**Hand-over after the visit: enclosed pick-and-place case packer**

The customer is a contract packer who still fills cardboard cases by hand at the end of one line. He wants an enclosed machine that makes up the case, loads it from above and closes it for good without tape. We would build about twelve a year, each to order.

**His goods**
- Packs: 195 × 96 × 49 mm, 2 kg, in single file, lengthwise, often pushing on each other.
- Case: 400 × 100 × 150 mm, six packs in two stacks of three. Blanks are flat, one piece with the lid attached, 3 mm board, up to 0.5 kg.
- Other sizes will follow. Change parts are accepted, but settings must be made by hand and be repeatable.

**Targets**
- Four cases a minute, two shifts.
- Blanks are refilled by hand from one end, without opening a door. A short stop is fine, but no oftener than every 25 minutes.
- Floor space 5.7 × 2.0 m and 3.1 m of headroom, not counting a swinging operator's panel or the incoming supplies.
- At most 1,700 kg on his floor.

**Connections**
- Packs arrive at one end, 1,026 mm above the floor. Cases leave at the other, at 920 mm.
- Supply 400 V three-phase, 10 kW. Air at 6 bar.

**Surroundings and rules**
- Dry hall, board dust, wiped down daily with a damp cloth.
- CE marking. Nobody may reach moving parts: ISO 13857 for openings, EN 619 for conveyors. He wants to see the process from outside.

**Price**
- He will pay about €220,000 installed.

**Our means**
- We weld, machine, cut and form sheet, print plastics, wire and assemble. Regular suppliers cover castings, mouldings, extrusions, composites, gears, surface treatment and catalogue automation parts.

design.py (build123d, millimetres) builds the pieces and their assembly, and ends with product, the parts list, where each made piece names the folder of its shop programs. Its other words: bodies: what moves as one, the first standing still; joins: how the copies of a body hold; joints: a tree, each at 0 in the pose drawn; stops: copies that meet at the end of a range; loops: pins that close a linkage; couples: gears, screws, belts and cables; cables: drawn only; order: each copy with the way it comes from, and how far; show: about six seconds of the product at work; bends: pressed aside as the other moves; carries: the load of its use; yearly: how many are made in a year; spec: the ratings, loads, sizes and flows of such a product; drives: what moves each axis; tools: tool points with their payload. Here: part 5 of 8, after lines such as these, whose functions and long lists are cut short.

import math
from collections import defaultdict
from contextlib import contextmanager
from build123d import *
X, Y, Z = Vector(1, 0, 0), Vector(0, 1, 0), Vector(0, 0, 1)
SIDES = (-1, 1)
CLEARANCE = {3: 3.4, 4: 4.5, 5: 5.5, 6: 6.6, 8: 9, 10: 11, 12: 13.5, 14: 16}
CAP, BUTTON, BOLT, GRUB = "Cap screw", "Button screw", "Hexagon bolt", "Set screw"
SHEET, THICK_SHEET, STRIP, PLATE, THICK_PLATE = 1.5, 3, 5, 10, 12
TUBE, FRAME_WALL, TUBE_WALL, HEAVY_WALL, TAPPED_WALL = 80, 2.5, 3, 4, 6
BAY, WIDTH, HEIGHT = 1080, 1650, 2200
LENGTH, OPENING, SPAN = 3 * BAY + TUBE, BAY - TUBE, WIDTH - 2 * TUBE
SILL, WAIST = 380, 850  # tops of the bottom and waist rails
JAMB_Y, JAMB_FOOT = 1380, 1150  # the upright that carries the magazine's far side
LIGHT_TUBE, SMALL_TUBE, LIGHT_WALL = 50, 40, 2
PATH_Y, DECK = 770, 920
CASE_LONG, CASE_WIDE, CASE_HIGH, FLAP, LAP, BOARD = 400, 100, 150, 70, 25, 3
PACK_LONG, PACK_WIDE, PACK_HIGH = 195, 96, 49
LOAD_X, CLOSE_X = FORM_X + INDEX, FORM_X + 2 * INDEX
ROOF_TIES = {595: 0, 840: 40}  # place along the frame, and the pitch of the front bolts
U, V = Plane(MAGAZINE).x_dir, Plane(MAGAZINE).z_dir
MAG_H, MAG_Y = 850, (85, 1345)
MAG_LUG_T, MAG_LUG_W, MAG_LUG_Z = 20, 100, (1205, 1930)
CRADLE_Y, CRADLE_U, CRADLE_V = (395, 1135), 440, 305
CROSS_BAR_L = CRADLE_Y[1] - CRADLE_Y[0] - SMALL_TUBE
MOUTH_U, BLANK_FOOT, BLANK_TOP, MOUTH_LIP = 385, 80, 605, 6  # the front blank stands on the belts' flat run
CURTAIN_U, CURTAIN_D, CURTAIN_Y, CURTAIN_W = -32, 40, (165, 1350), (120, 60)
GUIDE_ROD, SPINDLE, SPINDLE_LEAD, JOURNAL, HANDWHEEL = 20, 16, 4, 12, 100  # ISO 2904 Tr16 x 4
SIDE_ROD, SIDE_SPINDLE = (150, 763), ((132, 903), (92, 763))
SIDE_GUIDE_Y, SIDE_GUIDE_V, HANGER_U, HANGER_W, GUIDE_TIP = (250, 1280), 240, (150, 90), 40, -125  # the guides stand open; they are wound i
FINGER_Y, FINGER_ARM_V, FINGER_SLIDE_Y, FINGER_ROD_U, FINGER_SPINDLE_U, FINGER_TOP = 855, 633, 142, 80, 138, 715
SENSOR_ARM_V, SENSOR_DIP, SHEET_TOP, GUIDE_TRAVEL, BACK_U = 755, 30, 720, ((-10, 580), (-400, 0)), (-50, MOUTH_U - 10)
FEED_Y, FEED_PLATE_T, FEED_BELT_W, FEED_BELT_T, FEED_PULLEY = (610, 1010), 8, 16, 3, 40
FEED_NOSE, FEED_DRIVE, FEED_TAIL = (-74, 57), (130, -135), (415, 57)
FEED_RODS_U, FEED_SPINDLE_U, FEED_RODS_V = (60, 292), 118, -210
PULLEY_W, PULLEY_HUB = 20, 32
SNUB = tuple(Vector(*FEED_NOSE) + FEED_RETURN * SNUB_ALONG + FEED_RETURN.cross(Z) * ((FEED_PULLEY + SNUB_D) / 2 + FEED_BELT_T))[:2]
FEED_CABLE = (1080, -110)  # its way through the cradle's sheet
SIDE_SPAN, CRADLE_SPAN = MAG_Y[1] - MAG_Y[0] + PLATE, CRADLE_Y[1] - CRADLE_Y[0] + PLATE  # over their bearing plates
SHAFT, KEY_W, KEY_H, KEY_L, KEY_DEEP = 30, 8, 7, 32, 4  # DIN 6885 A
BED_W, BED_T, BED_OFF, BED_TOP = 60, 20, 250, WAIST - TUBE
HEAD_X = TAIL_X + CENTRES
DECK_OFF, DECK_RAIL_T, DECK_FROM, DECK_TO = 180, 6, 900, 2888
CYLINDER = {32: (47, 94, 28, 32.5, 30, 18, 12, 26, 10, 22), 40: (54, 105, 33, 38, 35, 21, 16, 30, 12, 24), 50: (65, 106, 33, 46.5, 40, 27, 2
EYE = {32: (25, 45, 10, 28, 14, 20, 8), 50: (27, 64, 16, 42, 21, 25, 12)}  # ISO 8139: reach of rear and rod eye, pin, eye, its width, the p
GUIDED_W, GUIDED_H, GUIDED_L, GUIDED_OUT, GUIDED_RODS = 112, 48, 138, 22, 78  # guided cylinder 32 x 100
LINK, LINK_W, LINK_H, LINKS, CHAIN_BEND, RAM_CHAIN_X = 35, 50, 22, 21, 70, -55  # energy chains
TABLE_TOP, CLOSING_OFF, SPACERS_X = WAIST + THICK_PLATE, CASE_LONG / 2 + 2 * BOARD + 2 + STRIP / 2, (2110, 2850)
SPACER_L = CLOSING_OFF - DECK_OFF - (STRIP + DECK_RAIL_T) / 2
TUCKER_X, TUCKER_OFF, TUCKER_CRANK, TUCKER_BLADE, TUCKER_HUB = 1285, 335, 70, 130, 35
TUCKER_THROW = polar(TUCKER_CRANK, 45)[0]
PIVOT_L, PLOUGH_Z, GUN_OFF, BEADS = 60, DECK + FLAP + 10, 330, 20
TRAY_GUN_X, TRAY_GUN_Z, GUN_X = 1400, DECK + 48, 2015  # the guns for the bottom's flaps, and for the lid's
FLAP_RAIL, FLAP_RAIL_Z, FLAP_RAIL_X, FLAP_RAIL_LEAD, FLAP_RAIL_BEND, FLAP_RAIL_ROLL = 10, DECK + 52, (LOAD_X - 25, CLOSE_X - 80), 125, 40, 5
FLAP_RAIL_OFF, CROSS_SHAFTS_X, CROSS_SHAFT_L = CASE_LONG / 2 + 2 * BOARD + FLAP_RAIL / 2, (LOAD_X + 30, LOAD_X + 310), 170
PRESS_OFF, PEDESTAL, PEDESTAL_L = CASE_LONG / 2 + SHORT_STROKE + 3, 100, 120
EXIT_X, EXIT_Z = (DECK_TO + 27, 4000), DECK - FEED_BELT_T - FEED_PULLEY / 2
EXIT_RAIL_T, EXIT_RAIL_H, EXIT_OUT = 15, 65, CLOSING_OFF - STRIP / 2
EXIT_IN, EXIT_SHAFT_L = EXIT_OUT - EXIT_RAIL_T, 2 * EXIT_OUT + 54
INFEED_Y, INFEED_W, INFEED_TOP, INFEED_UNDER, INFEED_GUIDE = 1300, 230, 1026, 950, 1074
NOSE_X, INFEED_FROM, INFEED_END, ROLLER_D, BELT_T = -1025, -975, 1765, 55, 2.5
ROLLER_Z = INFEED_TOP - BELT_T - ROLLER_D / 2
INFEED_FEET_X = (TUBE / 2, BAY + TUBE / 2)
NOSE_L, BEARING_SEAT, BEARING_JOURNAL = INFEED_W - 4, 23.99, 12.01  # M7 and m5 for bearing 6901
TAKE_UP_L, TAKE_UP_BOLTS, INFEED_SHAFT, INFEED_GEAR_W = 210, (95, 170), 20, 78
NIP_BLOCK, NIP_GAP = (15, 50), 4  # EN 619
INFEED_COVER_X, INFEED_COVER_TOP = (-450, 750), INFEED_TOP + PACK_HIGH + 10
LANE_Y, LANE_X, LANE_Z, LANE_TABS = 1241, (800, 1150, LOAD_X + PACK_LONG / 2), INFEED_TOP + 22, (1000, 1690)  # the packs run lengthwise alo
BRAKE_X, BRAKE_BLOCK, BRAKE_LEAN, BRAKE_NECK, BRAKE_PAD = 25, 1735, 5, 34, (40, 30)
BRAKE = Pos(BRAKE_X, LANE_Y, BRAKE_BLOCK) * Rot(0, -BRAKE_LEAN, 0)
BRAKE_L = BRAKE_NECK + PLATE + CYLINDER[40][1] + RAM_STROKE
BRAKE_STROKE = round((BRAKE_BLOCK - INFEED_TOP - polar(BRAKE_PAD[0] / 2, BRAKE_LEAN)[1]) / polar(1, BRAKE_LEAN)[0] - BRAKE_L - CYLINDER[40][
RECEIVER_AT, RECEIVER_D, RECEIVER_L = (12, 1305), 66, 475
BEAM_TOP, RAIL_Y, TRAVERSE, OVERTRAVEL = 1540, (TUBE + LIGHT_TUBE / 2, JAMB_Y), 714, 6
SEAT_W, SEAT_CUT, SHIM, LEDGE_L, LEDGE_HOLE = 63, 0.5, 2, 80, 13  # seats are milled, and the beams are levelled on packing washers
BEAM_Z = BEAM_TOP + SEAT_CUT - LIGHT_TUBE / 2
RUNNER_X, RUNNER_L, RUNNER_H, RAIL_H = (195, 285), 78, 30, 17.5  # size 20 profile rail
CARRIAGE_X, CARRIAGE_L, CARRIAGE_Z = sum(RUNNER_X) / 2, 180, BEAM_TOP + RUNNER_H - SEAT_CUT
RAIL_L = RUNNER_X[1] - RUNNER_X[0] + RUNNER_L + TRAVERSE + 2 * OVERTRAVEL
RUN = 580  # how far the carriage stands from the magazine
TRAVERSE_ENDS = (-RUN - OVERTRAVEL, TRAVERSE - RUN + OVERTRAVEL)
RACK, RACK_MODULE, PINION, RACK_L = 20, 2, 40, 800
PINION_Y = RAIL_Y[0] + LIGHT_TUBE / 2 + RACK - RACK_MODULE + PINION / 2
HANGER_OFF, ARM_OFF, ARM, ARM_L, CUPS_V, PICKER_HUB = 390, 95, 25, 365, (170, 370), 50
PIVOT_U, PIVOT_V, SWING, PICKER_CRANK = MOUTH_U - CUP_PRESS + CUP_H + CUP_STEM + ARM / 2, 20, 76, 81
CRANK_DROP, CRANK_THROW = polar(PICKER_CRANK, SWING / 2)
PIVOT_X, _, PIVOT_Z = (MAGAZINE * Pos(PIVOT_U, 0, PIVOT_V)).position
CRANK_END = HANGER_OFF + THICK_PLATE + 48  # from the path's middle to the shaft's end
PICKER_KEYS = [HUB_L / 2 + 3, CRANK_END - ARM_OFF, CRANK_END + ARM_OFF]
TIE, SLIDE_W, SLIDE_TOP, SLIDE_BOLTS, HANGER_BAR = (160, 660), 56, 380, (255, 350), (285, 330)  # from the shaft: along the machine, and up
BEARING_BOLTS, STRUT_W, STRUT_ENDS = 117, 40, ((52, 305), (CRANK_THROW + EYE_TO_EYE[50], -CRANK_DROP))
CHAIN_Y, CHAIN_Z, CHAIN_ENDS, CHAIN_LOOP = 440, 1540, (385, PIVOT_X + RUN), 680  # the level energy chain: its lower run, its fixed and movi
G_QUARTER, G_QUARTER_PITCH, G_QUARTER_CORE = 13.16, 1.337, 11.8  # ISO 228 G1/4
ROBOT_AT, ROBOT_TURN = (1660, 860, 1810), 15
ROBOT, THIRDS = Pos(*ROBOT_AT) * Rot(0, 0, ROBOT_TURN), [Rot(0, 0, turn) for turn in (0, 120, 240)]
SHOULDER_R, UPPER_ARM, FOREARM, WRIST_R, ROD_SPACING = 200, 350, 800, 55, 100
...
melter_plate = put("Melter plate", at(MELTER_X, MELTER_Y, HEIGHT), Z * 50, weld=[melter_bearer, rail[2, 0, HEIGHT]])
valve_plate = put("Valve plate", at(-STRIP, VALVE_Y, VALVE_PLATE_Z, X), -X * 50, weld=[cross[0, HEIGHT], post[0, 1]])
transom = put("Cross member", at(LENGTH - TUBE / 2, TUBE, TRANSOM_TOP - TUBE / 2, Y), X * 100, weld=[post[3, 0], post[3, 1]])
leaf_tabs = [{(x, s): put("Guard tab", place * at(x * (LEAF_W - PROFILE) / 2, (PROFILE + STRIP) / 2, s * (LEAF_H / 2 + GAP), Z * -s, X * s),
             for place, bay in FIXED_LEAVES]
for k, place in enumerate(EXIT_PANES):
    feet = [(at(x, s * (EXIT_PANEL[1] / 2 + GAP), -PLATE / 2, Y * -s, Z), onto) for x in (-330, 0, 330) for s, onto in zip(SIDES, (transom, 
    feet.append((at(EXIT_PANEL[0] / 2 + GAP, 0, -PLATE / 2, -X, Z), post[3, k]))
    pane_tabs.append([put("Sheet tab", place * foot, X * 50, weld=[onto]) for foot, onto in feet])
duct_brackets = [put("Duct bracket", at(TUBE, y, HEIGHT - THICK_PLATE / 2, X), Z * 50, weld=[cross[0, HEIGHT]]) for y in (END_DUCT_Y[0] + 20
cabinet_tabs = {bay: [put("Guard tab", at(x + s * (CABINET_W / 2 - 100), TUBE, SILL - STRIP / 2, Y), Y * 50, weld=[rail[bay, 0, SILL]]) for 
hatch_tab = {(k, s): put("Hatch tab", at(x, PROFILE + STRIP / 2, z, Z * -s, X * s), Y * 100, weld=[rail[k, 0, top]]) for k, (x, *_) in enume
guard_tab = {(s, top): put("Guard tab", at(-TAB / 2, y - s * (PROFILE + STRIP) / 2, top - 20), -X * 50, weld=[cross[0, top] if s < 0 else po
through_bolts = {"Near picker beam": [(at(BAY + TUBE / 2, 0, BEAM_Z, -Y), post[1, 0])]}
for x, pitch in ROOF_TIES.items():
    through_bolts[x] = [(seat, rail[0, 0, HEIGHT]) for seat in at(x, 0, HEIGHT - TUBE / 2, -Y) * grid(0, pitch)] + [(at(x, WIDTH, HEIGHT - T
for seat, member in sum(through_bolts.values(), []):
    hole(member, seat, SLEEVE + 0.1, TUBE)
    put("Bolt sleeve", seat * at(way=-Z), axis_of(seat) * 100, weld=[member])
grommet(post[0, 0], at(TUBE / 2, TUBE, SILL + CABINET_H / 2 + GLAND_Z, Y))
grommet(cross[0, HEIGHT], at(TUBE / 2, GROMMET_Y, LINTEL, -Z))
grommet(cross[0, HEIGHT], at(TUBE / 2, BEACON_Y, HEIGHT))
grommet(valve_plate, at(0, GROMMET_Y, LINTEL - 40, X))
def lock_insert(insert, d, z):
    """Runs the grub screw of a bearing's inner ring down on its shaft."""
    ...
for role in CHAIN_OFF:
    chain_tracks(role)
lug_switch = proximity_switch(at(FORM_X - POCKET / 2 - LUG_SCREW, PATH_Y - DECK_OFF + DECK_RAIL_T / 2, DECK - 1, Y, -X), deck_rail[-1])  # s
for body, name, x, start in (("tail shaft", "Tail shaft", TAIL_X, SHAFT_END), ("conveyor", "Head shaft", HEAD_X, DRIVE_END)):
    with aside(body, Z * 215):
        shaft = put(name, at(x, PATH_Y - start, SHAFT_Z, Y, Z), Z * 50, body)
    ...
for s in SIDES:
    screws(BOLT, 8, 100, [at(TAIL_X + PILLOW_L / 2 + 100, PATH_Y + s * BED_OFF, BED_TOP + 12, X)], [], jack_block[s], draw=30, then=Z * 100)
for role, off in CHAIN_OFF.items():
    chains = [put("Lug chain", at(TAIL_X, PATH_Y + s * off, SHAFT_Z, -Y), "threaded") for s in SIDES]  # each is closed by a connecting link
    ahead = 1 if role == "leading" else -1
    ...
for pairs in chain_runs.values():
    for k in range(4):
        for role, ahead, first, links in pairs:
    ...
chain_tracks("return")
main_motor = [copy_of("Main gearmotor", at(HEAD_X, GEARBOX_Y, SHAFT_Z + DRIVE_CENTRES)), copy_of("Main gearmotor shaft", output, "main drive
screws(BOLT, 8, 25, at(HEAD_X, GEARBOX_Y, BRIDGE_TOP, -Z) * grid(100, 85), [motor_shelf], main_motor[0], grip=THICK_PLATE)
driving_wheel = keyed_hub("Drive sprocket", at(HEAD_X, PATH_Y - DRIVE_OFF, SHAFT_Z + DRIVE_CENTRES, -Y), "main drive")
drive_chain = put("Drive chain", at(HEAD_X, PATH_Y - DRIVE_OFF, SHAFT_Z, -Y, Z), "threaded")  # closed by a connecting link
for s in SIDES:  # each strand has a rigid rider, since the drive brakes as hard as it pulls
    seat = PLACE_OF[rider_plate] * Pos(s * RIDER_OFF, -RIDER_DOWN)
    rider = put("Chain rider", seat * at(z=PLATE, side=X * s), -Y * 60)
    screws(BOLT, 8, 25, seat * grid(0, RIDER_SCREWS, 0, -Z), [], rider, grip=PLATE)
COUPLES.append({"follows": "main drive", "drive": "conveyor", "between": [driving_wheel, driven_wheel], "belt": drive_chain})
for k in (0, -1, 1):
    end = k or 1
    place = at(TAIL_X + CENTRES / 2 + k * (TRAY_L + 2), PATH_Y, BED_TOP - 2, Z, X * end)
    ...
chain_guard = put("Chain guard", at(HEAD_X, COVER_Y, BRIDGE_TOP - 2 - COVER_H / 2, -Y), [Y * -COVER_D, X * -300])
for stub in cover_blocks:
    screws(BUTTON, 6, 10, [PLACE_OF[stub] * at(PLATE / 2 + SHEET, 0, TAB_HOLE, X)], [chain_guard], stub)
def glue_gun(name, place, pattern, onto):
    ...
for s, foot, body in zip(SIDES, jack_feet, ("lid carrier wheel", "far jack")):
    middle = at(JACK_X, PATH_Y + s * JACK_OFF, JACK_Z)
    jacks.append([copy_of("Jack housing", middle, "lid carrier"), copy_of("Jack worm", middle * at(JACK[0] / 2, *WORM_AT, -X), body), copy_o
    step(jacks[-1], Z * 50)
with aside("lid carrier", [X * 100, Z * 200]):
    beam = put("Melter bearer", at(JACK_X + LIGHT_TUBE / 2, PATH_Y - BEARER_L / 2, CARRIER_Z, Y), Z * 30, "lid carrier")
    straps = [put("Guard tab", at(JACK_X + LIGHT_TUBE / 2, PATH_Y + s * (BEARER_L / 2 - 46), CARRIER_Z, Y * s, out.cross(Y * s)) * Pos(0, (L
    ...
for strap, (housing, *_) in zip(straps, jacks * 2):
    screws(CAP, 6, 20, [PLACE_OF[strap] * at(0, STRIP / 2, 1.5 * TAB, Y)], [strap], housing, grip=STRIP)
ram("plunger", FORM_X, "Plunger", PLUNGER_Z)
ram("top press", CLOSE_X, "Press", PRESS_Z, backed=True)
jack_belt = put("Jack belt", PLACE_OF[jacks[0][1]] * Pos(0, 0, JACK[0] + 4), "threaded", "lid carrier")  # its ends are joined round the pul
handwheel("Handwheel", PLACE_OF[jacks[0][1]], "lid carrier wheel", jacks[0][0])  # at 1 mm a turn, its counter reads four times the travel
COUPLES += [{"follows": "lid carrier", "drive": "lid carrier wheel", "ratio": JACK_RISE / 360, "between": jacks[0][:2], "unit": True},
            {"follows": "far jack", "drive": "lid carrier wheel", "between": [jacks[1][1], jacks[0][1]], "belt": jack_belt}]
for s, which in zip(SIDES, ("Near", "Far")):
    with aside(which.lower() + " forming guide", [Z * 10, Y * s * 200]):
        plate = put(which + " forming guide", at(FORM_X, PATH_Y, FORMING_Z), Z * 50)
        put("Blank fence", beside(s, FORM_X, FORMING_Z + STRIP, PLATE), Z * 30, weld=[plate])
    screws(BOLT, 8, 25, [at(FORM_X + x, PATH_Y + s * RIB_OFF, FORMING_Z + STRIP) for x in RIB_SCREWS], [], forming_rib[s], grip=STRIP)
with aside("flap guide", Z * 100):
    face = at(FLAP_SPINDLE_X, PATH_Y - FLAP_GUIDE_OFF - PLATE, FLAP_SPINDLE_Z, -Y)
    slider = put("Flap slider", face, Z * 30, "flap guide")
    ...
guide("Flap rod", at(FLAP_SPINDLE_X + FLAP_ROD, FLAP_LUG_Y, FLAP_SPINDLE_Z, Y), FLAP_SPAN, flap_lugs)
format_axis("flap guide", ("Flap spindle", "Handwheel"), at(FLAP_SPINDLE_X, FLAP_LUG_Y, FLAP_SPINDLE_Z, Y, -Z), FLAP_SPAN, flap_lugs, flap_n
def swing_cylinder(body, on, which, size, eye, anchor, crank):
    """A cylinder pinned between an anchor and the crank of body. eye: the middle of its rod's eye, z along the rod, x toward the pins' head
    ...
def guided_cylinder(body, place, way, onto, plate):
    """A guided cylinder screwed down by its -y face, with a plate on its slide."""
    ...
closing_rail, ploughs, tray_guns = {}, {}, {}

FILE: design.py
for s, which in zip(SIDES, ("near", "far")):
    closing_rail[s] = put("Closing rail", at(0, PATH_Y + s * CLOSING_OFF + STRIP / 2, 0, -Y), X * 200)
    for spacer in spacers[s]:
        screws(BOLT, 8, 25, [at(PLACE_OF[spacer].position.X, PATH_Y + s * (CLOSING_OFF + STRIP / 2), DECK - 25, Y * s)], [closing_rail[s]], spacer)
    body, pivot = which + " tucker", at(TUCKER_X, PATH_Y + s * TUCKER_OFF, TABLE_TOP)
    with aside(body, [Z * 150, X * 300]):
        hub = put("Tucker hub", pivot * at(z=1.3), Z * 30, body)
        crank = put("Tucker crank", pivot * at(0, 0, SPACER_L - PLATE * (s < 0), Z * -s, -X), -X * 30, body, weld=[hub])
        put("Tucker blade", pivot * at(0, -PLATE / 2, 0, Y, -X), -X * 30, body, weld=[hub])
        for z, way in ((1.3, -Z), (PIVOT_L - 1.3, Z)):
            put("Plain bush", pivot * at(z=z, way=way), way * 20, body, press=[hub])
    put("Tucker pivot", pivot, Z * 100)
    joint(body, "hinge", "frame", pivot * at(way=Z * s), (0, 90))
    eye = pivot * at(-TUCKER_THROW, s * TUCKER_THROW, SPACER_L + EYE[32][5] / 2, Y * -s, Z)
    drive(body, swing_cylinder(body, "frame", "Tucker", 32, eye, tucker_anchor[s], crank), 21, 24, 570)
    for fitted, x, z, onto in ((tray_guns, TRAY_GUN_X, TRAY_GUN_Z, plough_post), (guns, GUN_X, TRAY_GUN_Z + LIGHT_TUBE, gun_post)):
        fitted[s] = glue_gun("Flap gun", at(x, PATH_Y + s * GUN_OFF, z, X, Z * -s), Pos(s * 22, 0) * grid(0, 30, 20), onto[s])
    clamps = [put("Rail clamp", at(x, PATH_Y + s * (FLAP_RAIL_OFF + (FLAP_RAIL + BED_T) / 2), DECK - 25), Y * s * CROSS_SHAFT_L) for x in CROSS_SHAFTS_X]
    outward, down = polar(1, FLAP_RAIL_ROLL)
    put("Flap rail", at(FLAP_RAIL_X[0], PATH_Y + s * FLAP_RAIL_OFF, FLAP_RAIL_Z, X.cross(Vector(0, s * outward, -down)), X), Z * 90, weld=clamps)
    for clamp in clamps:
        screws(BOLT, 8, 25, [PLACE_OF[clamp] * at(GUIDE_ROD / 2 + 25, way=X)], [], clamp, grip=GUIDE_ROD / 2 + 25 - SMALL_TUBE / 2, tapped=14)
    ploughs[s] = put("Plough", beside(s, 0, PLOUGH_Z, STRIP), Z * 50)
    screws(CAP, 6, 20, at(TRAY_GUN_X - BED_T / 2, PATH_Y + s * GUN_OFF, PLOUGH_Z + STRIP) * grid(0, 30), [], plough_post[s], grip=STRIP)
    guided_cylinder(which + " press", at(CLOSE_X, PATH_Y + s * (PRESS_OFF + PLATE + GUIDED_OUT), TABLE_TOP + PEDESTAL + GUIDED_H / 2, Y * -s, X * s), [Z * 130, -X * 400], pedestal[s], "Side press plate")
case_eye = photo_eye(at(LOAD_X + CASE_WIDE / 4, PATH_Y - CASE_LONG / 2 - 35, PLOUGH_Z + STRIP), ploughs[-1])


# ---------------------------------------------------------------- Layout: take-away belts, which draw a case clear before its trailing lugs swing down

with aside("take-away", X * 600):
    shaft, exit_rails = put("Exit shaft", at(EXIT_X[1], PATH_Y - EXIT_OUT, EXIT_Z, Y), Z * 30, "take-away"), {}
    for s, which in zip(SIDES, ("near", "far")):
        tail, head = (at(x, PATH_Y + s * EXIT_IN, EXIT_Z, Y * -s, -X) for x in EXIT_X)
        pulley = put("Feed pulley", head * Pos(0, 0, 1.2), Y * s * 150, "take-away")
        cross_pin(pulley, 25, shaft)
        with aside(which + " exit rail", Y * s * 150):
            exit_rails[s] = put("Exit rail", at(DECK_TO, PATH_Y + s * (EXIT_IN + EXIT_RAIL_T / 2), WAIST + EXIT_RAIL_H / 2, X), Z * 30)
            plain_bush(head if s > 0 else head * at(z=-EXIT_RAIL_T, way=-Z), exit_rails[s], EXIT_RAIL_T)
        slide_rail = put("Exit bed", at(EXIT_X[0] + FEED_PULLEY / 2 + NIP_GAP, PATH_Y + s * (EXIT_IN - PULLEY_W / 2), EXIT_Z, X, Y * s), Z * 50)
        screws(CAP, 5, 30, [tail * Pos(x - (EXIT_X[1] - EXIT_X[0]) / 2, 0, PULLEY_W) for x in (-440, 0, 440)], [slide_rail], exit_rails[s], grip=PULLEY_W)
        body = f"take-away idler {len(exit_rails)}"
        idler = put("Feed idler", tail * Pos(0, 0, 0.25), Y * s * -50, body)
        pivot_screw(tail, exit_rails[s])
        belt = put("Exit belt", at(0, PATH_Y + s * (EXIT_IN - PULLEY_W / 2), EXIT_Z, -Y), "threaded")  # stretched on over its pulleys
        joint(body, "hinge", "frame", at(*tail.position, Y))
        COUPLES.append({"follows": body, "drive": "take-away", "between": [idler, pulley], "belt": belt})
    seat = at(EXIT_X[1], PATH_Y + EXIT_OUT, EXIT_Z, Y, -X)
    exit_motor = unit(seat, Y * 80, "Exit gearmotor", ("Exit gearmotor sleeve", "take-away"))
    cross_pin(exit_motor[1], 44, shaft)
    screws(CAP, 5, 30, seat * Pos(-4, -28) * grid(40, 0, 21), [exit_motor[0]], exit_rails[1], sunk=15, grip=21)
for s in SIDES:
    face = at(0, PATH_Y + s * (CLOSING_OFF + STRIP / 2), WAIST + 25, Y * s)
    seats = face * Pos(LENGTH - TUBE / 2, 0) * grid(50, 0, MAG_LUG_T)
    washers("Ledge washer", seats, then=X * 100)
    screws(CAP, 8, 40, [place * Pos(0, 0, SHIM) for place in seats], [exit_foot[s], closing_rail[s]], exit_rails[s], grip=SHIM + MAG_LUG_T + STRIP, then=X * 100)
    screws(CAP, 6, 20, face * Pos(HEAD_X + 170, 0) * grid(40, 0), [closing_rail[s]], exit_rails[s], grip=STRIP)
joint("take-away", "hinge", "frame", seat)
drive("take-away", exit_motor, 1.5, 3, 2500)  # 1 m/s while the lugs run; it ramps down to the line's speed inside the tunnel


# ---------------------------------------------------------------- Layout: infeed


with aside("infeed", [Z * 30, X * -150, Y * 10, X * -600, Y * -10, X * -2200]):
    axle = at(INFEED_END, INFEED_Y, ROLLER_Z, Y)
    slider_bed = put("Slider bed", at(0, INFEED_Y, INFEED_TOP - BELT_T - THICK_SHEET), Z * 30)
    with aside("drive roller", X * 100):
        shaft = put("Infeed shaft", axle * at(z=-INFEED_W / 2 - 52), Y * 30, "infeed")
        shell = put("Drive roller shell", axle * at(z=5 - INFEED_W / 2), -Y * 400, "infeed")
        for s in SIDES:
            put("Drive roller disc", axle * at(z=s * (INFEED_W / 2 - 5), way=Z * -s), Y * s * 200, "infeed", weld=[shaft, shell])
    sides = [put(which + " infeed side", at(0, INFEED_Y + s * (INFEED_W + STRIP) / 2 + STRIP / 2, 0, -Y), Y * s * 200, weld=[slider_bed]) for s, which in zip(SIDES, ("Near", "Far"))]
    outer = [INFEED_Y + s * (INFEED_W / 2 + STRIP) for s in SIDES]
    lane_tabs = [put("Sheet tab", at(x, INFEED_Y + INFEED_W / 2, LANE_Z - PLATE / 2, -Y, Z), Z * 60, weld=sides[1:]) for x in LANE_TABS]
    for s, side, y in zip(SIDES, sides, outer):
        jack = put("Take-up block", at(NOSE_X + TAKE_UP_L + 14, y, ROLLER_Z, Y * s), Y * s * 30, weld=[side])
        screws(CAP, 8, 40, [at(NOSE_X + TAKE_UP_L + 40, y + s * 8, ROLLER_Z, X)], [], jack)
        pad = put("Bearing pad", at(INFEED_END, y, ROLLER_Z, Y * s, Z), Y * s * 200, weld=[side])
        seat = PLACE_OF[pad] * Pos(0, 0, THICK_PLATE)
        housing, insert = unit(seat, Y * s * 200, "Infeed bearing", ("Infeed bearing insert", "infeed"))
        screws(CAP, 10, 25, seat * grid(90, 0, 11), [housing], pad)
        for tip in PLACE_OF[pad] * grid(90, 0):
            hole(side, tip, CLEARANCE[10], STRIP)
        lock_insert(insert, INFEED_SHAFT, 29.5)
    with aside("nose roller", -X * 100):
        nose = at(NOSE_X, INFEED_Y, ROLLER_Z, Y)
        roller = put("Nose roller", nose * at(z=-NOSE_L / 2), Y * 30, "nose roller")
        nose_axle = put("Nose axle", nose * at(z=-INFEED_W / 2 - STRIP), Y * 300)
        for s in SIDES:
            rings = unit(nose * at(z=s * NOSE_L / 2, way=Z * -s), Y * s * 30, ("Bearing outer ring", "nose roller"), "Bearing inner ring")
            JOINS.extend([[rings[0], roller, "press"], [rings[1], nose_axle, "press"]])
    nip_block = put("Nip block", nose * at((ROLLER_D + NIP_BLOCK[0]) / 2 + NIP_GAP, 0, -INFEED_W / 2 - STRIP), -Z * 60)
    for s, side, y in zip(SIDES, sides, outer):
        face = at(NOSE_X, y, ROLLER_Z, Y * s)
        bar = put("Take-up bar", face, Y * s * 40)
        screws(BOLT, 8, 25, [face * at(x, 0, PLATE) for x in TAKE_UP_BOLTS], [], side, grip=PLATE, thin=True)
        screws(BUTTON, 6, 25, [face * at(z=PLATE)], [bar], nose_axle)
        screws(BUTTON, 6, 25, face * Pos((ROLLER_D + NIP_BLOCK[0]) / 2 + NIP_GAP, 0) * grid(0, 22, PLATE), [bar], nip_block, grip=PLATE)
    infeed_belt = put("Infeed belt", at(0, INFEED_Y, ROLLER_Z, -Y), "threaded")
for foot, x in zip(infeed_feet, INFEED_FEET_X):
    for s, side, y in zip(SIDES, sides, outer):
        screws(BOLT, 8, 25, at(x, y, WAIST + 62, Y * s) * grid(0, 40), [side], foot)
seat = at(INFEED_END, WIDTH - TUBE - PLATE, ROLLER_Z, -Y)
infeed_motor = unit(seat, [Y * 8, Y * 300], "Infeed gearmotor", ("Infeed gearmotor sleeve", "infeed"))
JOINS.append([infeed_motor[1], shaft, "clamp"])
torque_plate = put("Torque plate", seat * at(z=-PLATE), Z * 300)
screws(CAP, 6, 20, seat * grid(60, 60, -PLATE, -Z), [torque_plate], infeed_motor[0], grip=PLATE)
for tab in torque_tabs:
    screws(CAP, 6, 20, [PLACE_OF[tab] * at(1.5 * PLATE, 0, TAB_HOLE, X)], [torque_plate], tab, grip=PLATE)
joint("infeed", "hinge", "frame", axle)
joint("nose roller", "hinge", "frame", nose)
COUPLES.append({"follows": "nose roller", "drive": "infeed", "between": [roller, shell], "belt": infeed_belt})
drive("infeed", infeed_motor, 19, 30, 730)  # wound in delta, it keeps its torque to 87 Hz
place = at(sum(INFEED_COVER_X) / 2, INFEED_Y, INFEED_COVER_TOP)
infeed_cover = put("Infeed cover", place, [Z * 40, -X * 1300])

for s, side in zip(SIDES, sides):
    screws(BUTTON, 6, 10, [place * at(x, s * (INFEED_W / 2 + STRIP + SHEET), -74, Y * s) for x in (-560, -300, 560)[:2 + (s > 0)]], [infeed_cover], side, grip=SHEET)

lane_guide = put("Lane guide", at(z=LANE_Z), Z * 60)
for tab in lane_tabs:
    screws(CAP, 6, 12, [PLACE_OF[tab] * at(PLATE / 2 + STRIP, 0, TAB_HOLE, X)], [], tab, grip=STRIP, tapped=12)
product_eye = photo_eye(at(LOAD_X + 68, LANE_Y + PACK_WIDE / 2 + 22, LANE_Z + STRIP, Z, -X), lane_guide)  # the robot picks only with a pack right at the stop

seat = at(*RECEIVER_AT, BRAKE_BLOCK)
hole(brake_block, seat * at(way=-Z), 10, TAPPED_WALL, "tap")
receiver = put("Air receiver", seat, -Z * 20)
seat = BRAKE * at(0, 0, -BRAKE_L, -Z, Y)
brake = unit(seat, [-Z * 5, -Y * 100], "Ram cylinder", ("Ram piston rod", "pack brake"))
for s in SIDES:
    screws(CAP, 6, 20, PLACE_OF[brake_flange] * Pos(s * CYLINDER[40][3] / 2, 0, PLATE) * grid(0, CYLINDER[40][3]), [brake_flange], brake[0], grip=PLATE, draw=21, then=X * s * 100)
put("Brake pad", seat * Pos(0, 0, CYLINDER[40][7]), axis_of(seat) * 30, "pack brake")
joint("pack brake", "slide", "frame", seat, (0, BRAKE_STROKE))
drive("pack brake", brake, 630, 750, 400)


# ---------------------------------------------------------------- Layout: picker

def picker_hub(place, s, name, seat):
    """A hub with an arm or the crank welded on, keyed to the picker's shaft from side s."""
    put("Key", place * at(SHAFT / 2 - KEY_DEEP, 0, 0, X, Z), Plane(place).x_dir * 20, "picker")
    with aside(f"{name.lower()} {len(PLACES[name]) + 1}", Y * s * 600):
        hub = put("Picker hub", place, Y * 30, "picker")
        limb = put(name, place * seat, Y * s * 30, "picker", weld=[hub])
        if name == "Picker arm":
            put("Arm cap", place * seat * at(z=ARM_L), V * 30, "picker", weld=[limb])
    screws(GRUB, 6, 8, [place * at(SHAFT / 2 - KEY_DEEP + KEY_H + 8, 0, -10, X)], [], hub)
    return limb


def air_port(name, place, into):
    hole(into, place, G_QUARTER, 8, "tap", G_QUARTER_PITCH)
    return put(name, place, axis_of(place) * 20, BODY_OF[into])


def on_picker(u, y, v, way=Z, side=None):
    return Pos(RUN, 0) * on_magazine(u, y, v, way, side)


picker_beam = []
for which, x, y, pair in zip(("Near", "Far"), (TUBE / 4, TUBE), RAIL_Y, ledges):  # the far beam is tightened last, with the carriage run to each end
    seats = [PLACE_OF[ledge] * at(0, THICK_PLATE / 2, LIGHT_TUBE / 2, Y) for ledge in pair]
    washers("Ledge washer", seats)
    with aside(which.lower() + " picker beam", [Z * 50, Y * (PATH_Y - y) / 2]):
        picker_beam.append(put(which + " picker beam", at(x, y, BEAM_Z, X), Z * 30))
    for ledge, seat in zip(pair, seats):
        hole(ledge, seat, LEDGE_HOLE, THICK_PLATE)
    washers("Ledge washer", [seat * at(z=-THICK_PLATE, way=-Z) for seat in seats])
    screws(CAP, 8, 40, [seat * at(z=-THICK_PLATE - 2, way=-Z) for seat in seats], [], picker_beam[-1], grip=THICK_PLATE + 2 + SHIM, thin=True)
traverse_switches = [proximity_switch(at(CARRIAGE_X + x, RAIL_Y[1] - LIGHT_TUBE / 2, BEAM_Z + 48, -Y), picker_beam[1]) for x in (10 - CARRIAGE_L / 2, TRAVERSE + CARRIAGE_L / 2 - 10)]

runners, RAIL_X = [], RUNNER_X[0] - RUNNER_L / 2 - OVERTRAVEL
for y, beam in zip(RAIL_Y, picker_beam):
    track = put("Profile rail", at(RAIL_X, y, BEAM_TOP), Z * 40)
    screws(CAP, 5, 16, [at(RAIL_X + RAIL_L / 2 + 120 * (k - 3.5), y, BEAM_TOP + 9) for k in range(8)], [track], beam, sunk=RAIL_H - 9)
    runners.append([put("Runner", at(x + RUN, y, BEAM_TOP), X * (RAIL_L - RUN), "traverse") for x in RUNNER_X])
    bumpers = [put("Bumper", at(x, y, BEAM_TOP), Z * 40) for x in (RAIL_X - 10, RAIL_X + RAIL_L + 10)]
    for bumper in bumpers:
        screws(CAP, 5, 30, PLACE_OF[bumper] * grid(0, 20, 20), [bumper], beam, sunk=6)
STOPS += [{"joint": "traverse", "at": end, "between": pair} for end, *pair in zip(TRAVERSE_ENDS, runners[1], bumpers)]

with aside("picker", Z * 1250):
    put("Picker shaft", on_picker(PIVOT_U, PATH_Y - CRANK_END, PIVOT_V, Y, -Z), Y * 30, "picker")
    arms = [picker_hub(on_picker(PIVOT_U, PATH_Y + s * ARM_OFF, PIVOT_V, Y, -Z), s, "Picker arm", at(-PICKER_HUB / 2, 0, 0, -X)) for s in SIDES]
    seats = [on_picker(PIVOT_U, PATH_Y + s * HANGER_OFF, PIVOT_V, Y * -s, Z) for s in SIDES]
    bearings = [[copy_of("Picker bearing", seat, "traverse"), copy_of("Pillow block insert", seat * Pos(0, 0, 18), "picker")] for seat in seats]
    for s, bearing in zip(SIDES, bearings):
        step(bearing, Y * s * 120)
    pivot = at(PIVOT_X + RUN, PATH_Y, PIVOT_Z, -Y)
    layer = lambda s, out: pivot * Pos(0, 0, -s * (HANGER_OFF + out * THICK_PLATE / 2) - THICK_PLATE / 2)
    slides = [put("Picker slide", layer(s, 1), Y * s * 100, "traverse") for s in SIDES]
    for seat, (housing, insert), slide in zip(seats, bearings, slides):
        screws(CAP, 10, 25, seat * grid(BEARING_BOLTS, 0, 13), [housing], slide, drawn=True)
        lock_insert(insert, SHAFT, 18.8)
    with aside("picker carriage", Z * 200):
        tie = put("Carriage tie", pivot * Pos(*TIE, THICK_PLATE - HANGER_OFF), Z * 30, "traverse")
        hangers, tables = [], []
        for s, which in zip(SIDES, ("Near", "Far")):
            hangers.append(put("Picker hanger", layer(s, -1), Y * s * 100, "traverse", weld=[tie]))
            tables.append(put(which + " carriage table", at(CARRIAGE_X + RUN, 0, CARRIAGE_Z), Y * s * 30, "traverse", weld=hangers[-1:]))
        put("Guard tab", at(CHAIN_ENDS[1], PATH_Y - HANGER_OFF + THICK_PLATE, CHAIN_Z - (LINK_H + STRIP) / 2, Y), Y * 30, "traverse", weld=hangers[:1])
        strut = put("Picker strut", layer(-1, 1), -Y * 30, "traverse", weld=hangers[:1])
        anchor = put("Picker anchor", layer(-1, 1) * Pos(*STRUT_ENDS[1], THICK_PLATE), -Y * 30, "traverse", weld=[strut])
    for s, hanger in zip(SIDES, hangers):
        heads = pivot * at(0, sum(SLIDE_BOLTS) / 2, -s * (HANGER_OFF + THICK_PLATE), Z * -s) * grid(SLIDE_W / 2, SLIDE_BOLTS[1] - SLIDE_BOLTS[0])
        screws(BOLT, 8, 25, heads, [], hanger, drawn=True)
    crank = picker_hub(on_picker(PIVOT_U, PATH_Y - CRANK_END + PICKER_KEYS[0], PIVOT_V, Y, -Z), -1, "Picker crank", at(0, 0, THICK_PLATE - 5, -Z))
    eye = pivot * at(CRANK_THROW, -CRANK_DROP, HANGER_OFF + THICK_PLATE + 3 * PLATE + EYE[50][5] / 2, -X, Z)
    joint("traverse", "slide", "frame", at(CARRIAGE_X + RUN, RAIL_Y[0], BEAM_TOP + 10, X), TRAVERSE_ENDS)
    joint("picker", "hinge", "traverse", on_picker(PIVOT_U, PATH_Y, PIVOT_V, Y), (0, SWING))
    drive("picker", swing_cylinder("picker", "traverse", "Picker", 50, eye, anchor, crank), 60, 71, 90)
    for s, arm in zip(SIDES, arms):
        y = PATH_Y + s * ARM_OFF
        cups = [air_port("Suction cup", on_picker(PIVOT_U - ARM / 2, y, v, -X), arm) for v in CUPS_V]
        air_port("Vacuum generator", on_picker(PIVOT_U, y - ARM / 2, PIVOT_V + 70, -Y), arm)
for pair, deck in zip(runners, tables):
    for runner in pair:
        screws(CAP, 5, 16, PLACE_OF[runner] * grid(36, 32, RUNNER_H + PLATE - SEAT_CUT), [deck], runner, grip=PLATE - SEAT_CUT)
seat = at(CARRIAGE_X + RUN, PINION_Y, CARRIAGE_Z + PLATE)
traverse_motor = unit(seat, Z * 110, ("Traverse motor", "traverse"), ("Traverse pinion", "traverse pinion"))
screws(CAP, 5, 16, seat * grid(56, 56, -PLATE, -Z), tables[:1], traverse_motor[0], grip=PLATE, tapped=8)
rack_seat = at(CARRIAGE_X + TRAVERSE / 2, RAIL_Y[0] + LIGHT_TUBE / 2, BEAM_Z, Y)
rack = put("Traverse rack", rack_seat, -Z * 60)
screws(CAP, 5, 16, [rack_seat * Pos(x, 0, 8) for x in (-360, -120, 120, 360)], [rack], picker_beam[0], sunk=RACK - RACK_MODULE - 8, grip=8)
joint("traverse pinion", "hinge", "traverse", seat)
COUPLES.append({"follows": "traverse pinion", "drive": "traverse", "ratio": -360 / (math.pi * PINION), "between": [traverse_motor[1], rack], "unit": True})
drive("traverse", traverse_motor, 560, 1400, 600, brake=True)
ties = {x: put("Roof tie", at(x, TUBE, HEIGHT - TUBE / 2, Y), Z * 100) for x in ROOF_TIES}
for member, seats in through_bolts.items():
    for seat, _ in seats:
        screws(BOLT, 8, 100, [seat], [], ties.get(member, picker_beam[0]), grip=TUBE, thin=member not in ties)


# ---------------------------------------------------------------- Layout: delta robot


def dips(platform):
    """The three upper arms' angles that bring the platform's middle to that point."""
    angles = []
    for third in THIRDS:
        out, aside, up = ((ROBOT * third).inverse() * Pos(*platform)).position + X * (WRIST_R - SHOULDER_R)
        span = math.hypot(out, up)
        angles.append(math.degrees(math.atan2(-up, out) - math.acos((span ** 2 + aside ** 2 + UPPER_ARM ** 2 - FOREARM ** 2) / (2 * UPPER_ARM * span))))
    return angles


def facing(origin, way, side):
    """A place whose z axis points along way, and whose x axis as nearly along side as it can."""
    way = way.normalized()
    return at(*origin, way, side - way * side.dot(way))


def upper_arm(body, place, output):
    """A carbon tube bonded between its hub and its elbow in a jig, then screwed to the servo's flange."""
    along, across, floor = Plane(place).x_dir, axis_of(place), HUB_RECESS[1] - HUB_W / 2
    with aside(body, [across * -6, -Z * 150, -X * 100]):
        hub = put("Arm hub", place, -Z * 30, body)
        root = put("Arm end", place * at(way=-X, side=Z), along * 80, body, glue=[hub])
        hub_pin = put("Arm pin", place * Pos(0, 0, floor), across * -80, body, glue=[hub])
        tube = put("Upper arm tube", place * at(ARM_ENDS, way=X), along * 60, body, glue=[root])
        elbow = put("Arm end", place * at(UPPER_ARM, way=X, side=Z), along * 60, body, glue=[tube])
        pin = put("Arm pin", place * Pos(UPPER_ARM, 0, -ARM_PIN_L / 2), across * 60, body, glue=[elbow])
    screws(CAP, 6, 90, place * circle_of(OUTPUT_SCREWS, (45, 90, 135, 225, 270, 315), floor, -Z), [hub], output, grip=OUTPUT_Y - floor, draw=104, then=-Z * 200)
    put("Hub cap", place * at(z=-HUB_W / 2, way=-Z), [across * -20, -Z * 200], body)
    screws(CAP, 6, 20, [place * at(z=floor - 8, way=-Z)], [], hub_pin, grip=8, draw=85, tapped=17, then=-Z * 200)
    return pin


def forearm(body, elbow, wrist, pin):
    """A carbon rod whose two ball studs are screwed in together. elbow, wrist: the balls' places, z pointing away from their studs."""
    out, along, studs = axis_of(elbow), wrist.position - elbow.position, ((elbow, pin), (wrist, robot_platform))
    door = Y if out.Y > 0 and elbow.position.Y > ROBOT_AT[1] else -Y
    step([copy_of("Forearm rod", facing(elbow.position, along, out), body), *[copy_of("Ball stud", ball, BODY_OF[into]) for ball, into in studs]], [out * 40, along / 6, door * 900])
    for ball, into in studs:
        hole(into, ball * Pos(0, 0, -BALL_OUT), 6, 17, "tap")
    joint(body, "ball", BODY_OF[pin], facing(elbow.position, along, out), (-85, 85))


with aside("robot base", -Z * 60):
    robot_plate = put("Robot plate", ROBOT * Pos(0, 0, BASE_TOP - THICK_PLATE), Z * 30)
    shoulders = [ROBOT * third * at(SHOULDER_R, way=Y) for third in THIRDS]
    servo_brackets = [put("Servo bracket", shoulder * Pos(0, 0, BRACKET_Y), -Z * 30, weld=[robot_plate]) for shoulder in shoulders]
    robot_deck = put("Robot deck", ROBOT * Pos(0, 0, BASE_FLOOR + BASE_WALL), -Z * 150, weld=servo_brackets)
    seat = PLACE_OF[robot_deck]
    turning_servo = [copy_of("Turning servo", seat), copy_of("Turning servo shaft", Pos(*ROBOT_AT) * Pos(0, 0, UPPER_JOINT + YOKE_BACK + 3), "robot turn")]
    step(turning_servo, -Z * 220)
    screws(CAP, 4, 16, seat * circle_of(TURN_SCREWS, range(45, 360, 90), -6, -Z), turning_servo[:1], robot_deck, grip=6)
    for place in ROBOT * [Pos(0, 0, BASE_TOP), *circle_of(2 * PLUG_R, PLUG_TURNS, BASE_TOP)]:
        grommet(robot_plate, place, wall=THICK_PLATE)
for foot in robot_feet:
    screws(CAP, 10, 25, [PLACE_OF[foot] * at(z=-THICK_PLATE, way=-Z)], [robot_plate], foot, grip=THICK_PLATE)
ARMS, arm_places, arm_servos = [f"robot arm {k}" for k in (1, 2, 3)], [shoulder * Rot(0, 0, dip) for shoulder, dip in zip(shoulders, dips(PARKED))], []
for body, shoulder, place, bracket, dip in zip(ARMS, shoulders, arm_places, servo_brackets, dips(PARKED)):
    arm_servos.append([copy_of("Arm servo", shoulder * Pos(0, 0, SERVO_Y)), copy_of("Arm servo flange", place * Pos(0, 0, OUTPUT_Y), body)])
    step(arm_servos[-1], [axis_of(shoulder) * 20, -Z * 160])
    screws(CAP, 5, 16, shoulder * circle_of(SERVO_SCREWS, [22.5 + 45 * k for k in range(8)], SERVO_Y + 7), arm_servos[-1][:1], bracket, grip=7, tapped=THICK_PLATE)
    joint(body, "hinge", "frame", shoulder * Pos(0, 0, SERVO_Y), [round(end - dip) for end in DIP_RANGE])
    drive(body, arm_servos[-1], 40, 100, 600, brake=True)
robot_cover = put("Robot cover", ROBOT, -Z * 245)
screws(BUTTON, 4, 12, ROBOT * circle_of(2 * ROBOT_DECK_SCREWS, range(10, 360, 60), BASE_FLOOR, -Z), [robot_cover], robot_deck, grip=BASE_WALL, tapped=PLATE, then=-Z * 200)
for bracket in servo_brackets:
    housing = put("Motor housing", PLACE_OF[bracket], -Z * 120)
    for angle in (0, 90, 180):
        screws(BUTTON, 4, 12, [PLACE_OF[bracket] * Rot(0, 0, angle) * at(BRACKET_R + 0.2 + HOOD_WALL, 0, THICK_PLATE / 2, X)], [housing], bracket, grip=HOOD_WALL + 0.2)
elbow_pins = [upper_arm(body, place, servo[1]) for body, place, servo in zip(ARMS, arm_places, arm_servos)]

upper_yoke, lower_yoke = Pos(*ROBOT_AT) * Pos(0, 0, UPPER_JOINT), Pos(*PARKED) * at(z=LOWER_JOINT, way=-Z)
shaft_line = lower_yoke.position - upper_yoke.position
trunnion = shaft_line.cross(X).normalized()  # the axis of the sleeve's and of the shaft's eyes
cardan = [copy_of("Cardan yoke", upper_yoke, "robot turn"), copy_of("Cardan cross", at(*upper_yoke.position, X.cross(trunnion), X), "upper cross"),
          copy_of("Telescopic sleeve", facing(upper_yoke.position, shaft_line, trunnion), "telescopic sleeve"), copy_of("Telescopic shaft", facing(lower_yoke.position, -shaft_line, trunnion), "telescopic shaft"),
          copy_of("Cardan cross", at(*lower_yoke.position, X.cross(trunnion), X), "lower cross"), copy_of("Cardan yoke", lower_yoke, "wrist")]
step(cardan, -Z * 30)
cross_pin(cardan[0], YOKE_BACK + 12, turning_servo[1])
PLATFORM, WRIST = Pos(*PARKED) * Rot(0, 0, ROBOT_TURN), Pos(*PARKED) * Rot(0, 0, 90)  # the gripper waits turned toward the infeed
with aside("robot platform", -Z * 30):
    robot_platform = put("Robot platform", PLATFORM * Pos(0, 0, -THICK_PLATE / 2), Z * 30, "robot platform")
    wrist_unit = [copy_of("Wrist housing", PLATFORM * THIRDS[1], "robot platform"), copy_of("Wrist spindle", WRIST, "wrist")]
    step(wrist_unit, Z * 40)
    screws(CAP, 4, 16, PLATFORM * circle_of(WRIST_SCREWS, [turn + s * 35 for turn in (0, 120, 240) for s in SIDES], 10), wrist_unit[:1], robot_platform, grip=4)
    robot_ejector = air_port("Vacuum generator", PLATFORM * THIRDS[1] * at(WRIST_D / 2 + 3, 0, 21, X), wrist_unit[0])
cross_pin(cardan[-1], YOKE_BACK + 12, wrist_unit[1])
RODS = {}
for third, place, pin in zip(THIRDS, arm_places, elbow_pins):
    for s in SIDES:
        body = f"forearm {len(RODS) + 1}"
        RODS[body] = PLATFORM * third * at(WRIST_R, s * ROD_SPACING / 2, 0, Y * s)
        forearm(body, place * at(UPPER_ARM, 0, s * ROD_SPACING / 2, Z * s), RODS[body], pin)
joint("robot platform", "ball", "forearm 1", at(*RODS["forearm 1"].position), (-85, 85))
LOOPS += [{"between": [body, "robot platform"], "type": "ball", "at": spot(ball), "axis": heading(axis_of(ball))} for body, ball in list(RODS.items())[1:]]

joint("robot turn", "hinge", "frame", at(*seat.position), (-180, 180))
joint("upper cross", "hinge", "robot turn", upper_yoke * at(way=X), (-50, 50))
joint("telescopic sleeve", "hinge", "upper cross", facing(upper_yoke.position, trunnion, X), (-50, 50))
joint("telescopic shaft", "slide", "telescopic sleeve", PLACE_OF[cardan[2]] * Pos(0, 0, SLEEVE_L), [round(length - shaft_line.length, 1) for length in (SPLINE_L + YOKE_BACK + 3.1, SPLINE_L + SLEEVE_L - 40.1)])
joint("lower cross", "hinge", "telescopic shaft", facing(lower_yoke.position, trunnion, X), (-50, 50))
joint("wrist", "hinge", "robot platform", WRIST)
LOOPS += [{"between": ["lower cross", "wrist"], "at": spot(eye), "axis": heading(X)} for eye in lower_yoke * grid(26, 0)]
drive("robot turn", turning_servo, 6, 15, 1440)
with aside("gripper", [-Z * 10, Y * 100]):
    gripper = put("Gripper", WRIST * Pos(0, 0, TOOL_FACE), -Z * 30, "wrist")
    robot_cups = [put("Suction cup", PLACE_OF[gripper] * at(*port, -Z), -Z * 20, "wrist") for port in GRIPPER_PORTS]
screws(CAP, 5, 30, PLACE_OF[gripper] * circle_of(TOOL_SCREWS, range(45, 360, 90), -GRIPPER_HUB, -Z), [gripper], wrist_unit[1], grip=GRIPPER_HUB, tapped=7.5)


def cups_at(y, z, turn, back=0):
    """The robot's axes that bring the cups to that place across the loading station. turn: 90 along the infeed, 0 along the case. back: away from the upright lid."""
    x_off, y_off = polar(GRIPPER_REACH, turn)
    angles = dips((LOAD_X - back - x_off, y - y_off, z + TOOL_DROP))
    return {body: round(angle - parked, 2) for body, angle, parked in zip(ARMS, angles, dips(PARKED))} | {"robot turn": turn - 90}


# ---------------------------------------------------------------- Layout: glazed guard under the magazine

def corner_screw(place, through, into):
    """Draws a profile's end against the side of another; place lies on the axis of the one that it goes through."""
    screws(CAP, 6, 40, [place * Pos(0, 0, PROFILE / 2 - SLOT_DEEP - 6)], [through], into, sunk=SLOT_DEEP + 6)

def glaze(name, place, way):
    with aside(name, way):
        put(name + " pane", place * Pos(0, 0, -PANE / 2), Z * 50)
        put(name + " gasket", place, "wound")  # pushed on round the edge


fixed_guard("Jamb pane", at(0, (JAMB_Y + POST_Y[1]) / 2, sum(JAMB_PANE_Z) / 2, -X), JAMB_LIGHT, PANE, [(-420, 125), (-420, 125, 470)], (jamb, post[0, 1]))
GUARD_X, guard_stile = PROFILE / 2 - GUARD_OUT, {}
with aside("end guard", -X * 150):
    sill = put("Guard sill", at(GUARD_X, GUARD_Y[0] + PROFILE / 2, GUARD_FOOT + PROFILE / 2, Y, Z), Z * 50)
    light = [at(GUARD_X, (GUARD_Y[k] + GUARD_Y[k + 1]) / 2, (GUARD_FOOT + GUARD_TOP[k]) / 2, X) for k in range(3)]
    head = [at(GUARD_X, GUARD_Y[k] + PROFILE / 2, GUARD_TOP[k] - PROFILE / 2, Y, -Z) for k in range(3)]
    glaze("Middle guard", light[1], Z * 50)
    middle_rail = put("Middle guard rail", head[1], Z * 50)
    for s, k, which, inner, outer in ((-1, 0, "Near", GUARD_Y[1], GUARD_Y[0]), (1, 2, "Far", GUARD_Y[2], GUARD_Y[3])):
        low, high = GUARD_FOOT + PROFILE / 2, GUARD_TOP[k] - PROFILE / 2
        mullion = put(which + " mullion", at(GUARD_X, inner, GUARD_FOOT + PROFILE), Y * s * 400)
        corner_screw(at(GUARD_X, inner, low, -Z), sill, mullion)
        corner_screw(at(GUARD_X, inner, GUARD_TOP[1] - PROFILE / 2, Y * s), mullion, middle_rail)
        glaze(which + " guard", light[k], Y * s * 400)
        top_rail = put(which + " guard rail", head[k], Z * 50)
        corner = put(which + " guard corner", at(GUARD_X, outer, GUARD_FOOT), Y * s * 50)
        corner_screw(at(GUARD_X, outer, low, Y * s), corner, sill)
        corner_screw(at(GUARD_X, outer, high, Y * s), corner, top_rail)
        corner_screw(at(GUARD_X, inner, high, Y * -s), mullion, top_rail)
        glaze(which + " return", at(-GUARD_OUT / 2, outer, (low + high) / 2, -Y), X * 50)
        heights = (low + RETURN_STEP, high - RETURN_STEP)
        returns = [put("Return rail", at(GUARD_X + PROFILE / 2, outer, z, X, Z * -end), X * 80) for end, z in zip(SIDES, heights)]
        guard_stile[s] = put(which + " guard stile", at(-PROFILE / 2, outer, GUARD_FOOT), X * 50)
        for bar, z in zip(returns, heights):
            corner_screw(at(GUARD_X, outer, z, -X), corner, bar)
            corner_screw(at(-PROFILE / 2, outer, z, X), guard_stile[s], bar)
for (s, z), tab in guard_tab.items():
    screws(BUTTON, 6, 35, [PLACE_OF[tab] * at(0, -s * STRIP / 2, 1.5 * TAB, Y * -s)], [tab], guard_stile[s])


# ---------------------------------------------------------------- Layout: magazine

def side_frame(k, which):
    """Welds up one side of the magazine with its half of the cradle."""
    s, y, half, small = SIDES[k], MAG_Y[k], LIGHT_TUBE / 2, SMALL_TUBE / 2
    out, part = Y * s, {}
    bar = part["bar"] = put("Sloping bar", on_magazine(half, y, 0), out * 60)
    foot = part["foot"] = put("Magazine foot bar", on_magazine(LIGHT_TUBE, y, half, X, Z), out * 60, weld=[bar])
    head = put("Magazine head bar", on_magazine(LIGHT_TUBE, y, MAG_H - half, X, Z), out * 60, weld=[bar])
    upright = put("Magazine upright", Pos(on_magazine(upright_u(LIGHT_TUBE, -MAG_LUG_T - half), y, LIGHT_TUBE).position), out * 60, weld=[foot, head])
    part["lugs"] = [put("Mounting lug", at(-MAG_LUG_T / 2, y - s * half, z, out), X * 40, weld=[upright]) for z in MAG_LUG_Z]
    part["caps"] = [put(which + " curtain cap", on_magazine(0, y, v), V * way * 30, weld=[bar]) for way, v in zip(SIDES, (-THICK_SHEET, MAG_H))]
    part["plate"] = put(which + " spindle plate", on_magazine(0, y - half + PLATE, 0, -Y), -Y * 60, weld=[bar, head, upright])
    part["lug"] = put("Spindle lug", on_magazine(SIDE_SPINDLE[0][0], y + half - k * PLATE, MAG_H, out, X * -s), V * 30, weld=[head])
    stubs = [put(("Cradle leg", "Far cradle stub")[k], on_magazine(u, y - s * half, small, -out), -out * 60, weld=[onto]) for u, onto in ((small, bar), (CRADLE_U - small, foot))]
    legs = part["legs"] = [put("Cradle leg", on_magazine(u, CRADLE_Y[k], -CRADLE_V), -V * 30, weld=[stub]) for u, stub in zip((small, CRADLE_U - small), stubs)]
    for u, stub in zip((small, CRADLE_U - small), stubs):
        put("Tube cap", on_magazine(u, CRADLE_Y[k] - s * small, small, -out), -out * 30, weld=[stub])
    put("Cradle side", on_magazine(SMALL_TUBE, CRADLE_Y[k], small - CRADLE_V, X), -V * 60, weld=legs)
    part["bearer"] = put(which + " bearing bar", on_magazine(SMALL_TUBE, CRADLE_Y[k], FEED_RODS_V, X), -out * 60, weld=legs)
    face = y + s * (half - 6)
    tabs = [put("Sheet tab", on_magazine(LIGHT_TUBE, face - s * PLATE / 2, v, X, out), out * 60, weld=[bar]) for v in (150, 630)]
    tabs += [put("Sheet tab", at(-MAG_LUG_T - LIGHT_TUBE, face - s * PLATE / 2, z, -X, out), out * 60, weld=[upright]) for z in (1290, 1770)]
    sheet = put("Magazine sheet", on_magazine(0, face + k * SHEET, 0, -Y), out * 60)
    for tab in tabs:
        screws(BUTTON, 6, 10, [PLACE_OF[tab] * at(PLATE / 2 + SHEET, 0, TAB_HOLE, X)], [sheet], tab)
    return part


def top_finger(near):
    """The top finger on its arm, set by the crank under the near side frame."""
    base = on_magazine(0, FINGER_SLIDE_Y, 0)
    foot = put("Finger foot plate", base, Y * 60, weld=[near["foot"]])
    head = put("Finger head plate", base * at(z=FINGER_TOP), Y * 60, weld=[near["bar"]])
    with aside("top finger", [Y * 30, U * -700]):
        under, u = FINGER_ARM_V - THICK_PLATE, PLATE + SMALL_TUBE / 2
        slider = put("Finger slider", base * at(z=under), V * 30, "top finger")
        arm = put("Finger arm", base * at(u, -SMALL_TUBE / 2, FINGER_ARM_V + SMALL_TUBE / 2, Y), V * 30, "top finger", weld=[slider])
        put("Tube cap", on_magazine(u, FINGER_Y + SMALL_TUBE / 2, FINGER_ARM_V + SMALL_TUBE / 2, Y), Y * 30, "top finger", weld=[arm])
        spacer = put("Tapped block", on_magazine(u - 15, FINGER_Y, (BLANK_TOP + THICK_SHEET + PLATE + FINGER_ARM_V) / 2, X, Z), -V * 30, "top finger", weld=[arm])
        back = put("Guide back", on_magazine(BACK_U[0], FINGER_Y, BLANK_TOP + THICK_SHEET + PLATE / 2, X), -V * 30, "top finger", weld=[spacer])
        put("Top finger", on_magazine(0, FINGER_Y, BLANK_TOP), -V * 30, "top finger", weld=[back])
        flanged("Ball bush", base * at(FINGER_ROD_U, 0, under, -Z), slider)
        nut = flanged("Spindle nut", base * at(FINGER_SPINDLE_U, 0, under, -Z), slider)
    guide("Guide rod", base * at(FINGER_ROD_U, 0, FINGER_TOP + PLATE, -Z), FINGER_TOP + PLATE, (head, foot))
    format_axis("top finger", ("Finger spindle", "Hand crank"), base * at(FINGER_SPINDLE_U, side=Y), FINGER_TOP + PLATE, (foot, head), nut, (-200, 40))


def blank_feed():
    """Two belts that carry the stack to the mouth, on plates that slide across the cradle."""
    body = "feed carriage"
    faces = [on_magazine(0, y, 0, -Y) for y in FEED_Y]
    plates = [put("Belt plate", faces[0] * at(z=-FEED_PLATE_T), -Y * 30, body)]
    ties = [put("Belt plate tie", on_magazine(u, FEED_Y[0] + FEED_PLATE_T, v, Y), Y * 30, body) for u, v in ((205, -215), (370, -80))]
    plates.append(put("Belt plate", faces[1] * at(z=-FEED_PLATE_T), Y * 30, body))
    for tie in ties:
        for seat, plate in zip((at(z=-FEED_PLATE_T, way=-Z), at(z=FEED_Y[1] - FEED_Y[0])), plates):
            screws(BOLT, 8, 25, [PLACE_OF[tie] * seat], [plate], tie)
    nut = flanged("Spindle nut", faces[0] * at(FEED_SPINDLE_U, FEED_RODS_V), plates[0])
    pulleys = []
    for face, plate in zip(faces, plates):
        for u in FEED_RODS_U:
            flanged("Ball bush", face * at(u, FEED_RODS_V), plate)
        plain_bush(face * at(*FEED_DRIVE), plate)
        pulleys.append(put("Feed pulley", face * at(*FEED_DRIVE, 1.2), -Y * 50, "blank feed"))
    shaft = put("Feed shaft", faces[0] * at(*FEED_DRIVE, 33, -Z), -Y * 500, "blank feed")
    seat = faces[1] * at(*FEED_DRIVE, -FEED_PLATE_T, -Z, Y)
    motor = unit(seat, Y * 60, ("Feed gearmotor", body), ("Feed gearmotor sleeve", "blank feed"))
    for hub, z in ((pulleys[0], 25), (pulleys[1], 25), (motor[1], 44)):
        cross_pin(hub, z, shaft)
    screws(CAP, 5, 30, seat * grid(0, 52, 22), [motor[0]], plates[1], sunk=14)
    joint("blank feed", "hinge", body, seat)
    drive("blank feed", motor, 8, 16, 60)
    for k, (face, plate) in enumerate(zip(faces, plates)):
        (nose, v), idlers = FEED_NOSE, {}
        slide_rail = put("Belt rail", face * at(nose + FEED_PULLEY / 2 + 10, v, PULLEY_W / 2, X, Z), -Y * 50, body)
        for end, centre in (("nose", FEED_NOSE), ("tail", FEED_TAIL)):
            name = f"feed {end} {k + 1}"
            idlers[name] = put("Feed idler", face * at(*centre, 0.25), -Y * 50, name)
            pivot_screw(face * at(*centre), plate)
            joint(name, "hinge", body, face * at(*centre, way=-Z))
        belt = put("Feed belt", face * at(z=2), "threaded", body)  # stretched on over its pulleys
        COUPLES.extend({"follows": name, "drive": "blank feed", "between": [idler, pulleys[k]], "belt": belt} for name, idler in idlers.items())
        snub = face * at(*SNUB)
        roller = put("Snub roller", snub * Pos(0, 0, 0.25), -Y * 50, f"snub roller {k + 1}")
        pivot_screw(snub, plate)
        joint(BODY_OF[roller], "hinge", body, snub)
        COUPLES.append({"follows": BODY_OF[roller], "drive": "blank feed", "between": [roller, pulleys[k]], "belt": belt, "crossed": True})
        cheek = put("Nose cheek", face * at(nose, v, PULLEY_W), -Y * 50, body)
        screws(CAP, 5, 30, face * at(nose + 88, v, PULLEY_W + THICK_SHEET) * grid(0, 18), [cheek, slide_rail], plate)
        screws(CAP, 5, 30, [face * at(FEED_TAIL[0] - 70, v, PULLEY_W)], [slide_rail], plate)
    return nut


def side_guide(k, which):
    """A side guide on its hanger, which rides on the guide rod and its own spindle."""
    s, body = SIDES[k], which.lower() + " guide"
    inner = on_magazine(0, SIDE_GUIDE_Y[k] + s * (THICK_SHEET + PLATE), 0, -Y)
    hanger = put(which + " guide hanger", inner * at(z=-k * THICK_PLATE), Y * 30, body)
    flanged("Ball bush", inner * at(*SIDE_ROD, -s * THICK_PLATE, Z * -s), hanger)
    nut = flanged("Spindle nut", inner * at(*SIDE_SPINDLE[k], -s * THICK_PLATE, Z * -s), hanger)
    with aside(which.lower() + " blade", Y * -s * 40):
        back = put("Guide back", on_magazine(BACK_U[0], SIDE_GUIDE_Y[k] + s * (THICK_SHEET + PLATE / 2), SIDE_GUIDE_V, X, Z), V * 40, body)
        put("Side guide", on_magazine(0, SIDE_GUIDE_Y[k], SIDE_GUIDE_V, Y * s), Y * -s * 40, body, weld=[back])
    screws(CAP, 6, 20, inner * at(HANGER_U[k], SIDE_GUIDE_V, -s * THICK_PLATE, Z * -s) * grid(20, 0), [hanger], back)
    return nut


with aside("magazine", -X * 300):
    near = side_frame(0, "Near")
    inside = MAG_Y[0] + LIGHT_TUBE / 2
    beam = put("Magazine beam", on_magazine(LIGHT_TUBE / 2, inside, MAG_H - LIGHT_TUBE / 2, Y), Y * 50, weld=[near["bar"]])
    cradle_bars = [put("Cradle cross bar", on_magazine(u, CRADLE_Y[0] + SMALL_TUBE / 2, SMALL_TUBE / 2 - CRADLE_V, Y), Y * 50, weld=[leg]) for u, leg in zip((SMALL_TUBE / 2, CRADLE_U - SMALL_TUBE / 2), near["legs"])]
    with aside("far side frame", Y * 100):
        far = side_frame(1, "Far")
    JOINS.extend([bar, onto, "weld"] for bar, onto in zip([beam, *cradle_bars], [far["bar"], *far["legs"]]))
    top_finger(near)
    sensor_arm = put("Cradle cross bar", on_magazine(LIGHT_TUBE / 2, inside, SENSOR_ARM_V, Y), -U * 100, weld=[near["bar"]])
    pad = put("Hatch tab", PLACE_OF[sensor_arm] * at(-TAB / 2, 0, CROSS_BAR_L + STRIP / 2, X), Y * 30, weld=[sensor_arm])
    stack_eye = photo_eye(PLACE_OF[sensor_arm] * Pos(0, 0, CROSS_BAR_L + STRIP) * Rot(0, 0, SENSOR_DIP - 90), pad)  # looks down at the last third of the stack
    with aside("feed carriage", [V * 40, U * -700]):
        feed_nut = blank_feed()
    bearers = (near["bearer"], far["bearer"])
    for u in FEED_RODS_U:
        guide("Guide rod", on_magazine(u, CRADLE_Y[0] - PLATE / 2, FEED_RODS_V, Y), CRADLE_SPAN, bearers)
    format_axis("feed carriage", ("Feed spindle", "Handwheel"), on_magazine(FEED_SPINDLE_U, CRADLE_Y[0] - PLATE / 2, FEED_RODS_V, Y, -Z), CRADLE_SPAN, bearers, feed_nut, (-165, 80))
    for k, (which, y, seat) in enumerate((("Near", inside - PLATE, "lug"), ("Far", inside - LIGHT_TUBE, "plate"))):
        with aside(which.lower() + " guide", U * 700):
            guide_nut = side_guide(k, which)
        (u, v) = SIDE_SPINDLE[k]
        format_axis(which.lower() + " guide", ("Side guide spindle", "Handwheel"), on_magazine(u, y, v, Y), SIDE_SPAN, (near[seat], far[seat]), guide_nut, GUIDE_TRAVEL[k])
    guide("Side guide rod", on_magazine(SIDE_ROD[0], inside - LIGHT_TUBE, SIDE_ROD[1], Y), SIDE_SPAN, (near["plate"], far["plate"]))
    cradle_sheet = put("Cradle sheet", on_magazine(CRADLE_U + SHEET, 0, 0, -X, Z), U * 50, weld=[near["legs"][1], far["legs"][1]])
    grommet(cradle_sheet, on_magazine(CRADLE_U + SHEET, *FEED_CABLE, X))
    for k, (name, side) in enumerate((("Light curtain transceiver", near), ("Light curtain mirror", far))):
        curtain = put(name, on_magazine(CURTAIN_U, CURTAIN_Y[k], 0), -U * 100)
        for way, v, cap in zip((-Z, Z), (-THICK_SHEET, MAG_H + THICK_SHEET), side["caps"]):
            screws(CAP, 5, 16, on_magazine(CURTAIN_U, CURTAIN_Y[k], v, way) * grid(0, 30), [cap], curtain, grip=THICK_SHEET)
for s, side, upright in zip(SIDES, (near, far), (post[0, 0], jamb)):
    for lug in side["lugs"]:
        screws(CAP, 8, 40, PLACE_OF[lug] * at(-MAG_LUG_T / 2, 0, MAG_LUG_W - 25, -X) * grid(50, 0), [lug], upright, grip=MAG_LUG_T, thin=True)


# ---------------------------------------------------------------- Layout: cabinets and pendant

def enclosure(place, w, h, names, on="frame"):
    """A welded box. place: the middle of its hinge side, level with the door's face."""
    walls = put(names[0], place, Plane(place).y_dir * -30, on)
    return walls, [put(name, place * at(w * (s > 0), 0, s * h / 2, Z * -s, X * -s), axis_of(place) * s * 30, on, weld=[walls]) for s, name in zip(SIDES, names[1:])]
